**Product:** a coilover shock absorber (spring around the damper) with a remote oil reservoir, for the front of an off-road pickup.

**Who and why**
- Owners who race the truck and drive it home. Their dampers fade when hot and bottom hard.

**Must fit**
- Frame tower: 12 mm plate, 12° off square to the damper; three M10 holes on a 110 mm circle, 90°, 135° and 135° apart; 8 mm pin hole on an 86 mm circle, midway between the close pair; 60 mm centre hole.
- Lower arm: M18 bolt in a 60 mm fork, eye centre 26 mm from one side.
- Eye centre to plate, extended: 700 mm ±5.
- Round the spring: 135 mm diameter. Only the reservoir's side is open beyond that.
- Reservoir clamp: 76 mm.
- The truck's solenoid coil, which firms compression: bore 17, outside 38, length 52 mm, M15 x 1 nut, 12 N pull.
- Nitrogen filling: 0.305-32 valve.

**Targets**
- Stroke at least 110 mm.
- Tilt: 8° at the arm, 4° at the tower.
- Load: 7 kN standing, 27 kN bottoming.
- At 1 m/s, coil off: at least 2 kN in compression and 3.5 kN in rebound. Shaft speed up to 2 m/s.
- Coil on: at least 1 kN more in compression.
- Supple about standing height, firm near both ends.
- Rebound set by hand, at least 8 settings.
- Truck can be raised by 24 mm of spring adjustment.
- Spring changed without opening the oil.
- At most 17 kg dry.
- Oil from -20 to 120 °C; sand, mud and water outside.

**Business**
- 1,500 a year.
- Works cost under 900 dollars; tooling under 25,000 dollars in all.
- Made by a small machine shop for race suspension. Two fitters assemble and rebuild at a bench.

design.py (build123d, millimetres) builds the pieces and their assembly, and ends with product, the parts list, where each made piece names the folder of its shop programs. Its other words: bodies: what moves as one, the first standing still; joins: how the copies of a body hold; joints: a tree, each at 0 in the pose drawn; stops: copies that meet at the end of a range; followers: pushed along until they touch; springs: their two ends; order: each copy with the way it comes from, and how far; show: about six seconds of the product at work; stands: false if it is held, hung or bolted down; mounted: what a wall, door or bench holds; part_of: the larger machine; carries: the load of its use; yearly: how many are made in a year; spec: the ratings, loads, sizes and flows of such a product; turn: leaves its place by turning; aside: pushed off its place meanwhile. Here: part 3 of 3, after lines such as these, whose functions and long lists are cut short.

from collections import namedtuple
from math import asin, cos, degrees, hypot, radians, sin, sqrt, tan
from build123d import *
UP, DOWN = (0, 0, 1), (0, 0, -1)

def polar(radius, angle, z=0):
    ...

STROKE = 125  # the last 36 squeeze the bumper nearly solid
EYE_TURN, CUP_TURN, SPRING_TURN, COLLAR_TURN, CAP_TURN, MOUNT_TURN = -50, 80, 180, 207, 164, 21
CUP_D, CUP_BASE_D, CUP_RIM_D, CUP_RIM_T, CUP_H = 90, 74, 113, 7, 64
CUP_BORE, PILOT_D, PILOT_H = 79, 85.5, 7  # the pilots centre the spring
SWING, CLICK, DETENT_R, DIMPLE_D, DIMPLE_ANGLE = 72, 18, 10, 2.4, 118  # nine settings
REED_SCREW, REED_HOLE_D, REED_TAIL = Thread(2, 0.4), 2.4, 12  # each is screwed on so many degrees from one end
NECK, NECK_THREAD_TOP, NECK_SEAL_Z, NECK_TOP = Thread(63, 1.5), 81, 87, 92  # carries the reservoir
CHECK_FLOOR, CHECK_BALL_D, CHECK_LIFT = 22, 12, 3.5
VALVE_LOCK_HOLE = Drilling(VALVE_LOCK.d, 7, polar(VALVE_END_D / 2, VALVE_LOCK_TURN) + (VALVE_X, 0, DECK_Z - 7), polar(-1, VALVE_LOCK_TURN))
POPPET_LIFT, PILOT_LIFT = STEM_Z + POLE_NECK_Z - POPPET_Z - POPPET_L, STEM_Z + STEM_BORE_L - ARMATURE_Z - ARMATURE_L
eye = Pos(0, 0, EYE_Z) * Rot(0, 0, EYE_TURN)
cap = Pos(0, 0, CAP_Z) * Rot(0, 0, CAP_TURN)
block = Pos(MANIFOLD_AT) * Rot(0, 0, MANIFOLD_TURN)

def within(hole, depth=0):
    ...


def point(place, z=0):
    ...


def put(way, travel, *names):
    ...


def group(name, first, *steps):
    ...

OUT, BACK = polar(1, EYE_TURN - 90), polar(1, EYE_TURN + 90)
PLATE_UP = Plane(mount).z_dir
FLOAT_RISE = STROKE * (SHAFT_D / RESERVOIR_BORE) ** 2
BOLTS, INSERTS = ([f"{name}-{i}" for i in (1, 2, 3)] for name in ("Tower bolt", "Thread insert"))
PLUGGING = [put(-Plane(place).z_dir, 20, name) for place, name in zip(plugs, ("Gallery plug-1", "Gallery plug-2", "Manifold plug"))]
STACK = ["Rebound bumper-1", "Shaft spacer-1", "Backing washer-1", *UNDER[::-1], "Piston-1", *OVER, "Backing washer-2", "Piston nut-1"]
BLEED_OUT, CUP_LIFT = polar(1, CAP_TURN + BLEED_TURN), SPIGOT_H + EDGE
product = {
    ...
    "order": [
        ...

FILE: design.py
        group("eyelet", "Eyelet", put(OUT, 30, "Bearing race", "Bearing ball"), put(OUT, 15, "Bearing circlip"), put(OUT, 20, "Short spacer"), put(BACK, 20, "Long spacer"),
              put(OUT, 30, "@cam"), put(polar(-1, EYE_TURN), 35, "Cross pin"), put(OUT, 20, "Stop pin", "Detent spring"), put(OUT, 10, "Detent ball"),
              put(OUT, 10, "Knob"), put(OUT, 15, "Knob screw")),
        put(DOWN, 50, "@eyelet"),  # the bare shaft is held in clamp blocks
        put(UP, 350, "Packer"), put(UP, 310, "Bumper"),
        group("bearing cap", "Bearing cap", put(DOWN, 10, "Wiper")),
        put(UP, 170, "@bearing cap"), put(UP, 150, "Body retaining ring"),

        group("housing", "Bearing housing", put(UP, 40, "U-cup"), put(UP, 30, "Guide bush"), put(UP, 10, "Bush ring"),
              put(DOWN, 30, "Shaft O-ring", "Housing O-ring")),
        put(UP, 160, "@housing"), *[put(UP, 110, name) for name in STACK], put(UP, 60, "Piston O-ring"), put(UP, 60, "Piston wear band"),
        group("jet", "Jet", put(DOWN, 20, "Jet nut")),
        put(UP, 20, "@jet"),
        group("tube", "Inner tube", put(DOWN, 170, "Reed-1"), put(UP, 110, "Reed-2"), put(polar(1, REED_TAIL), 10, "Reed screw-1", "Reed screw-2")),
        put(UP, 140, "@tube"),
        group("cap", "Body cap", put(DOWN, 35, "Tube O-ring"), put(DOWN, 30, "Cap O-ring"), *PLUGGING[:2]),
        group("body", "Outer body", put(UP, 60, "Preload collar"), put(polar(1, COLLAR_TURN - 90), 60, "Pinch screw"), put(UP, 30, "@cap")),
        put(UP, 310, "@body"),  # bearing cap and ring hang loose on the shaft until the body is on, then the ring goes in and the cap is screwed up
        put(DOWN, 30, "Cap set screw"),
        group("stem", "Pole", put(UP, 40, "Armature pin"), put(UP, 25, "Armature"), put(UP, 60, "Valve stem")),
        group("valve", "Valve body", put(UP, 10, "Stem O-ring"), put(DOWN, 20, "Valve O-ring"), put(UP, 35, "@stem"),
              put(DOWN, 20, "Poppet spring"), put(DOWN, 25, "Poppet")),
        group("float", "Floating piston", put(DOWN, 15, "Reservoir O-ring-2"), put(UP, 20, "Float wear band")),
        group("reservoir", "Manifold", PLUGGING[2], *[put(UP, 80, name) for name in ("Ball stop", "Check spring", "Check ball", "Check seat", "Valve seat", "@valve")],
              put(-Plane(block * within(VALVE_LOCK_HOLE)).z_dir, 15, "Valve set screw"), put(UP, 40, "Reservoir lock ring"), put(UP, 15, "Reservoir O-ring-1"),
              put(UP, 70, "Reservoir"), put(UP, 220, "@float")),
        put((-1, 0, 0), 50, "@reservoir"),
        group("return hose", "Return hose", put(UP, 30, "Hose end-3", "Hose end-4"), put(UP, 15, "Port O-ring-3", "Port O-ring-4")),
        put(DOWN, 20, "@return hose"),  # each hose end is screwed in by itself, on its swivel
        group("feed hose", "Feed hose", put(UP, 30, "Hose end-1", "Hose end-2"), put(UP, 15, "Port O-ring-1", "Port O-ring-2")),
        put(DOWN, 20, "@feed hose"),
        group("float plug", "Bleed plug-1", put(DOWN, 15, "Fill O-ring-2")),
        group("cap plug", "Bleed plug-2", put(-BLEED_OUT, 15, "Fill O-ring-3")),
        put(UP, 220, "@float plug"), put(BLEED_OUT, 15, "@cap plug"),  # after both sides of the valves are evacuated and filled, each through its own port
        group("fill valve", "Fill valve", put(DOWN, 15, "Fill O-ring")),
        group("gas cap", "Gas cap", put(DOWN, 15, "Gas cap O-ring"), put(UP, 15, "@fill valve")),
        put(UP, 30, "@gas cap"), put(UP, 30, "Gas retaining ring"), put(UP, 15, "Valve cap"),  # charged, and tried on the dynamometer
        group("mount", "Top mount", put(DOWN, 30, "Bearing race-2", "Bearing ball-2"), put(DOWN, 15, "Bearing circlip-2"), put(PLATE_UP, 15, *INSERTS),
              put(PLATE_UP, 30, "Locating pin", *BOLTS)),
        put(UP, 40, "Stop ring"), put(UP, 20, "Clocking peg"), put(UP, 35, "Pivot seat"), put(UP, 35, "@mount"), put(UP, 30, "Pivot washer"), put(UP, 40, "Pivot screw"),
        put(DOWN, 630, "Coil spring"),
        {"put": ["Spring cup-1"], "path": [[0, 0, CUP_LIFT], list(polar(-CUP_RIM_D, CUP_TURN))],  # while a compressor holds the spring
         "aside": {name: [0, 0, CUP_H + PILOT_H + 1] for name in ("Packer-1", "Bumper-1")}},
    ],
    "carries": [{"on": ["Short spacer-1", "Long spacer-1"], "newtons": 7000, "way": UP}],  # at ride height
    "spec": {
        "grams": 15000,
        "mates": [["Thread insert-1", "M10"], ["Valve stem-1", "M15x1"]],
        "work": [{"drive": "rebound", "by": "finger", "out": "needle", "travel": 2.1}],
        "loads": [{"in": "Outer body-1", "bar": 70}, {"in": "Reservoir-1", "bar": 30}, {"on": "Eyelet-1", "newtons": 27000, "way": UP, "at": point(eye)}],
        "flows": [{"of": "oil", "bar": 13.8, "in": point(cap), "out": point(block, NECK_TOP),
                   "open": {"poppet": POPPET_LIFT, "pilot": PILOT_LIFT}, "shut": {"poppet": 0, "pilot": 0}, "bore": 6},
                  {"of": "oil", "bar": 13.8, "in": point(block, NECK_TOP), "out": point(cap),
                   "open": {"outlet": CHECK_LIFT}, "shut": {"outlet": 0}, "bore": 8}],
    },
    "show": [
        {"move": {"rebound": -SWING}, "seconds": 0.8},
        {"move": {"stroke": STROKE, "float": FLOAT_RISE, "poppet": POPPET_LIFT, "pilot": PILOT_LIFT}, "seconds": 1.5},
        {"move": {"poppet": 0, "pilot": 0, "outlet": CHECK_LIFT}, "seconds": 0.2},
        {"move": {"stroke": 0, "float": 0}, "seconds": 2},
        {"move": {"outlet": 0, "rebound": 0}, "seconds": 0.6},
        {"move": {"preload": -720}, "seconds": 1.2},
    ],
}
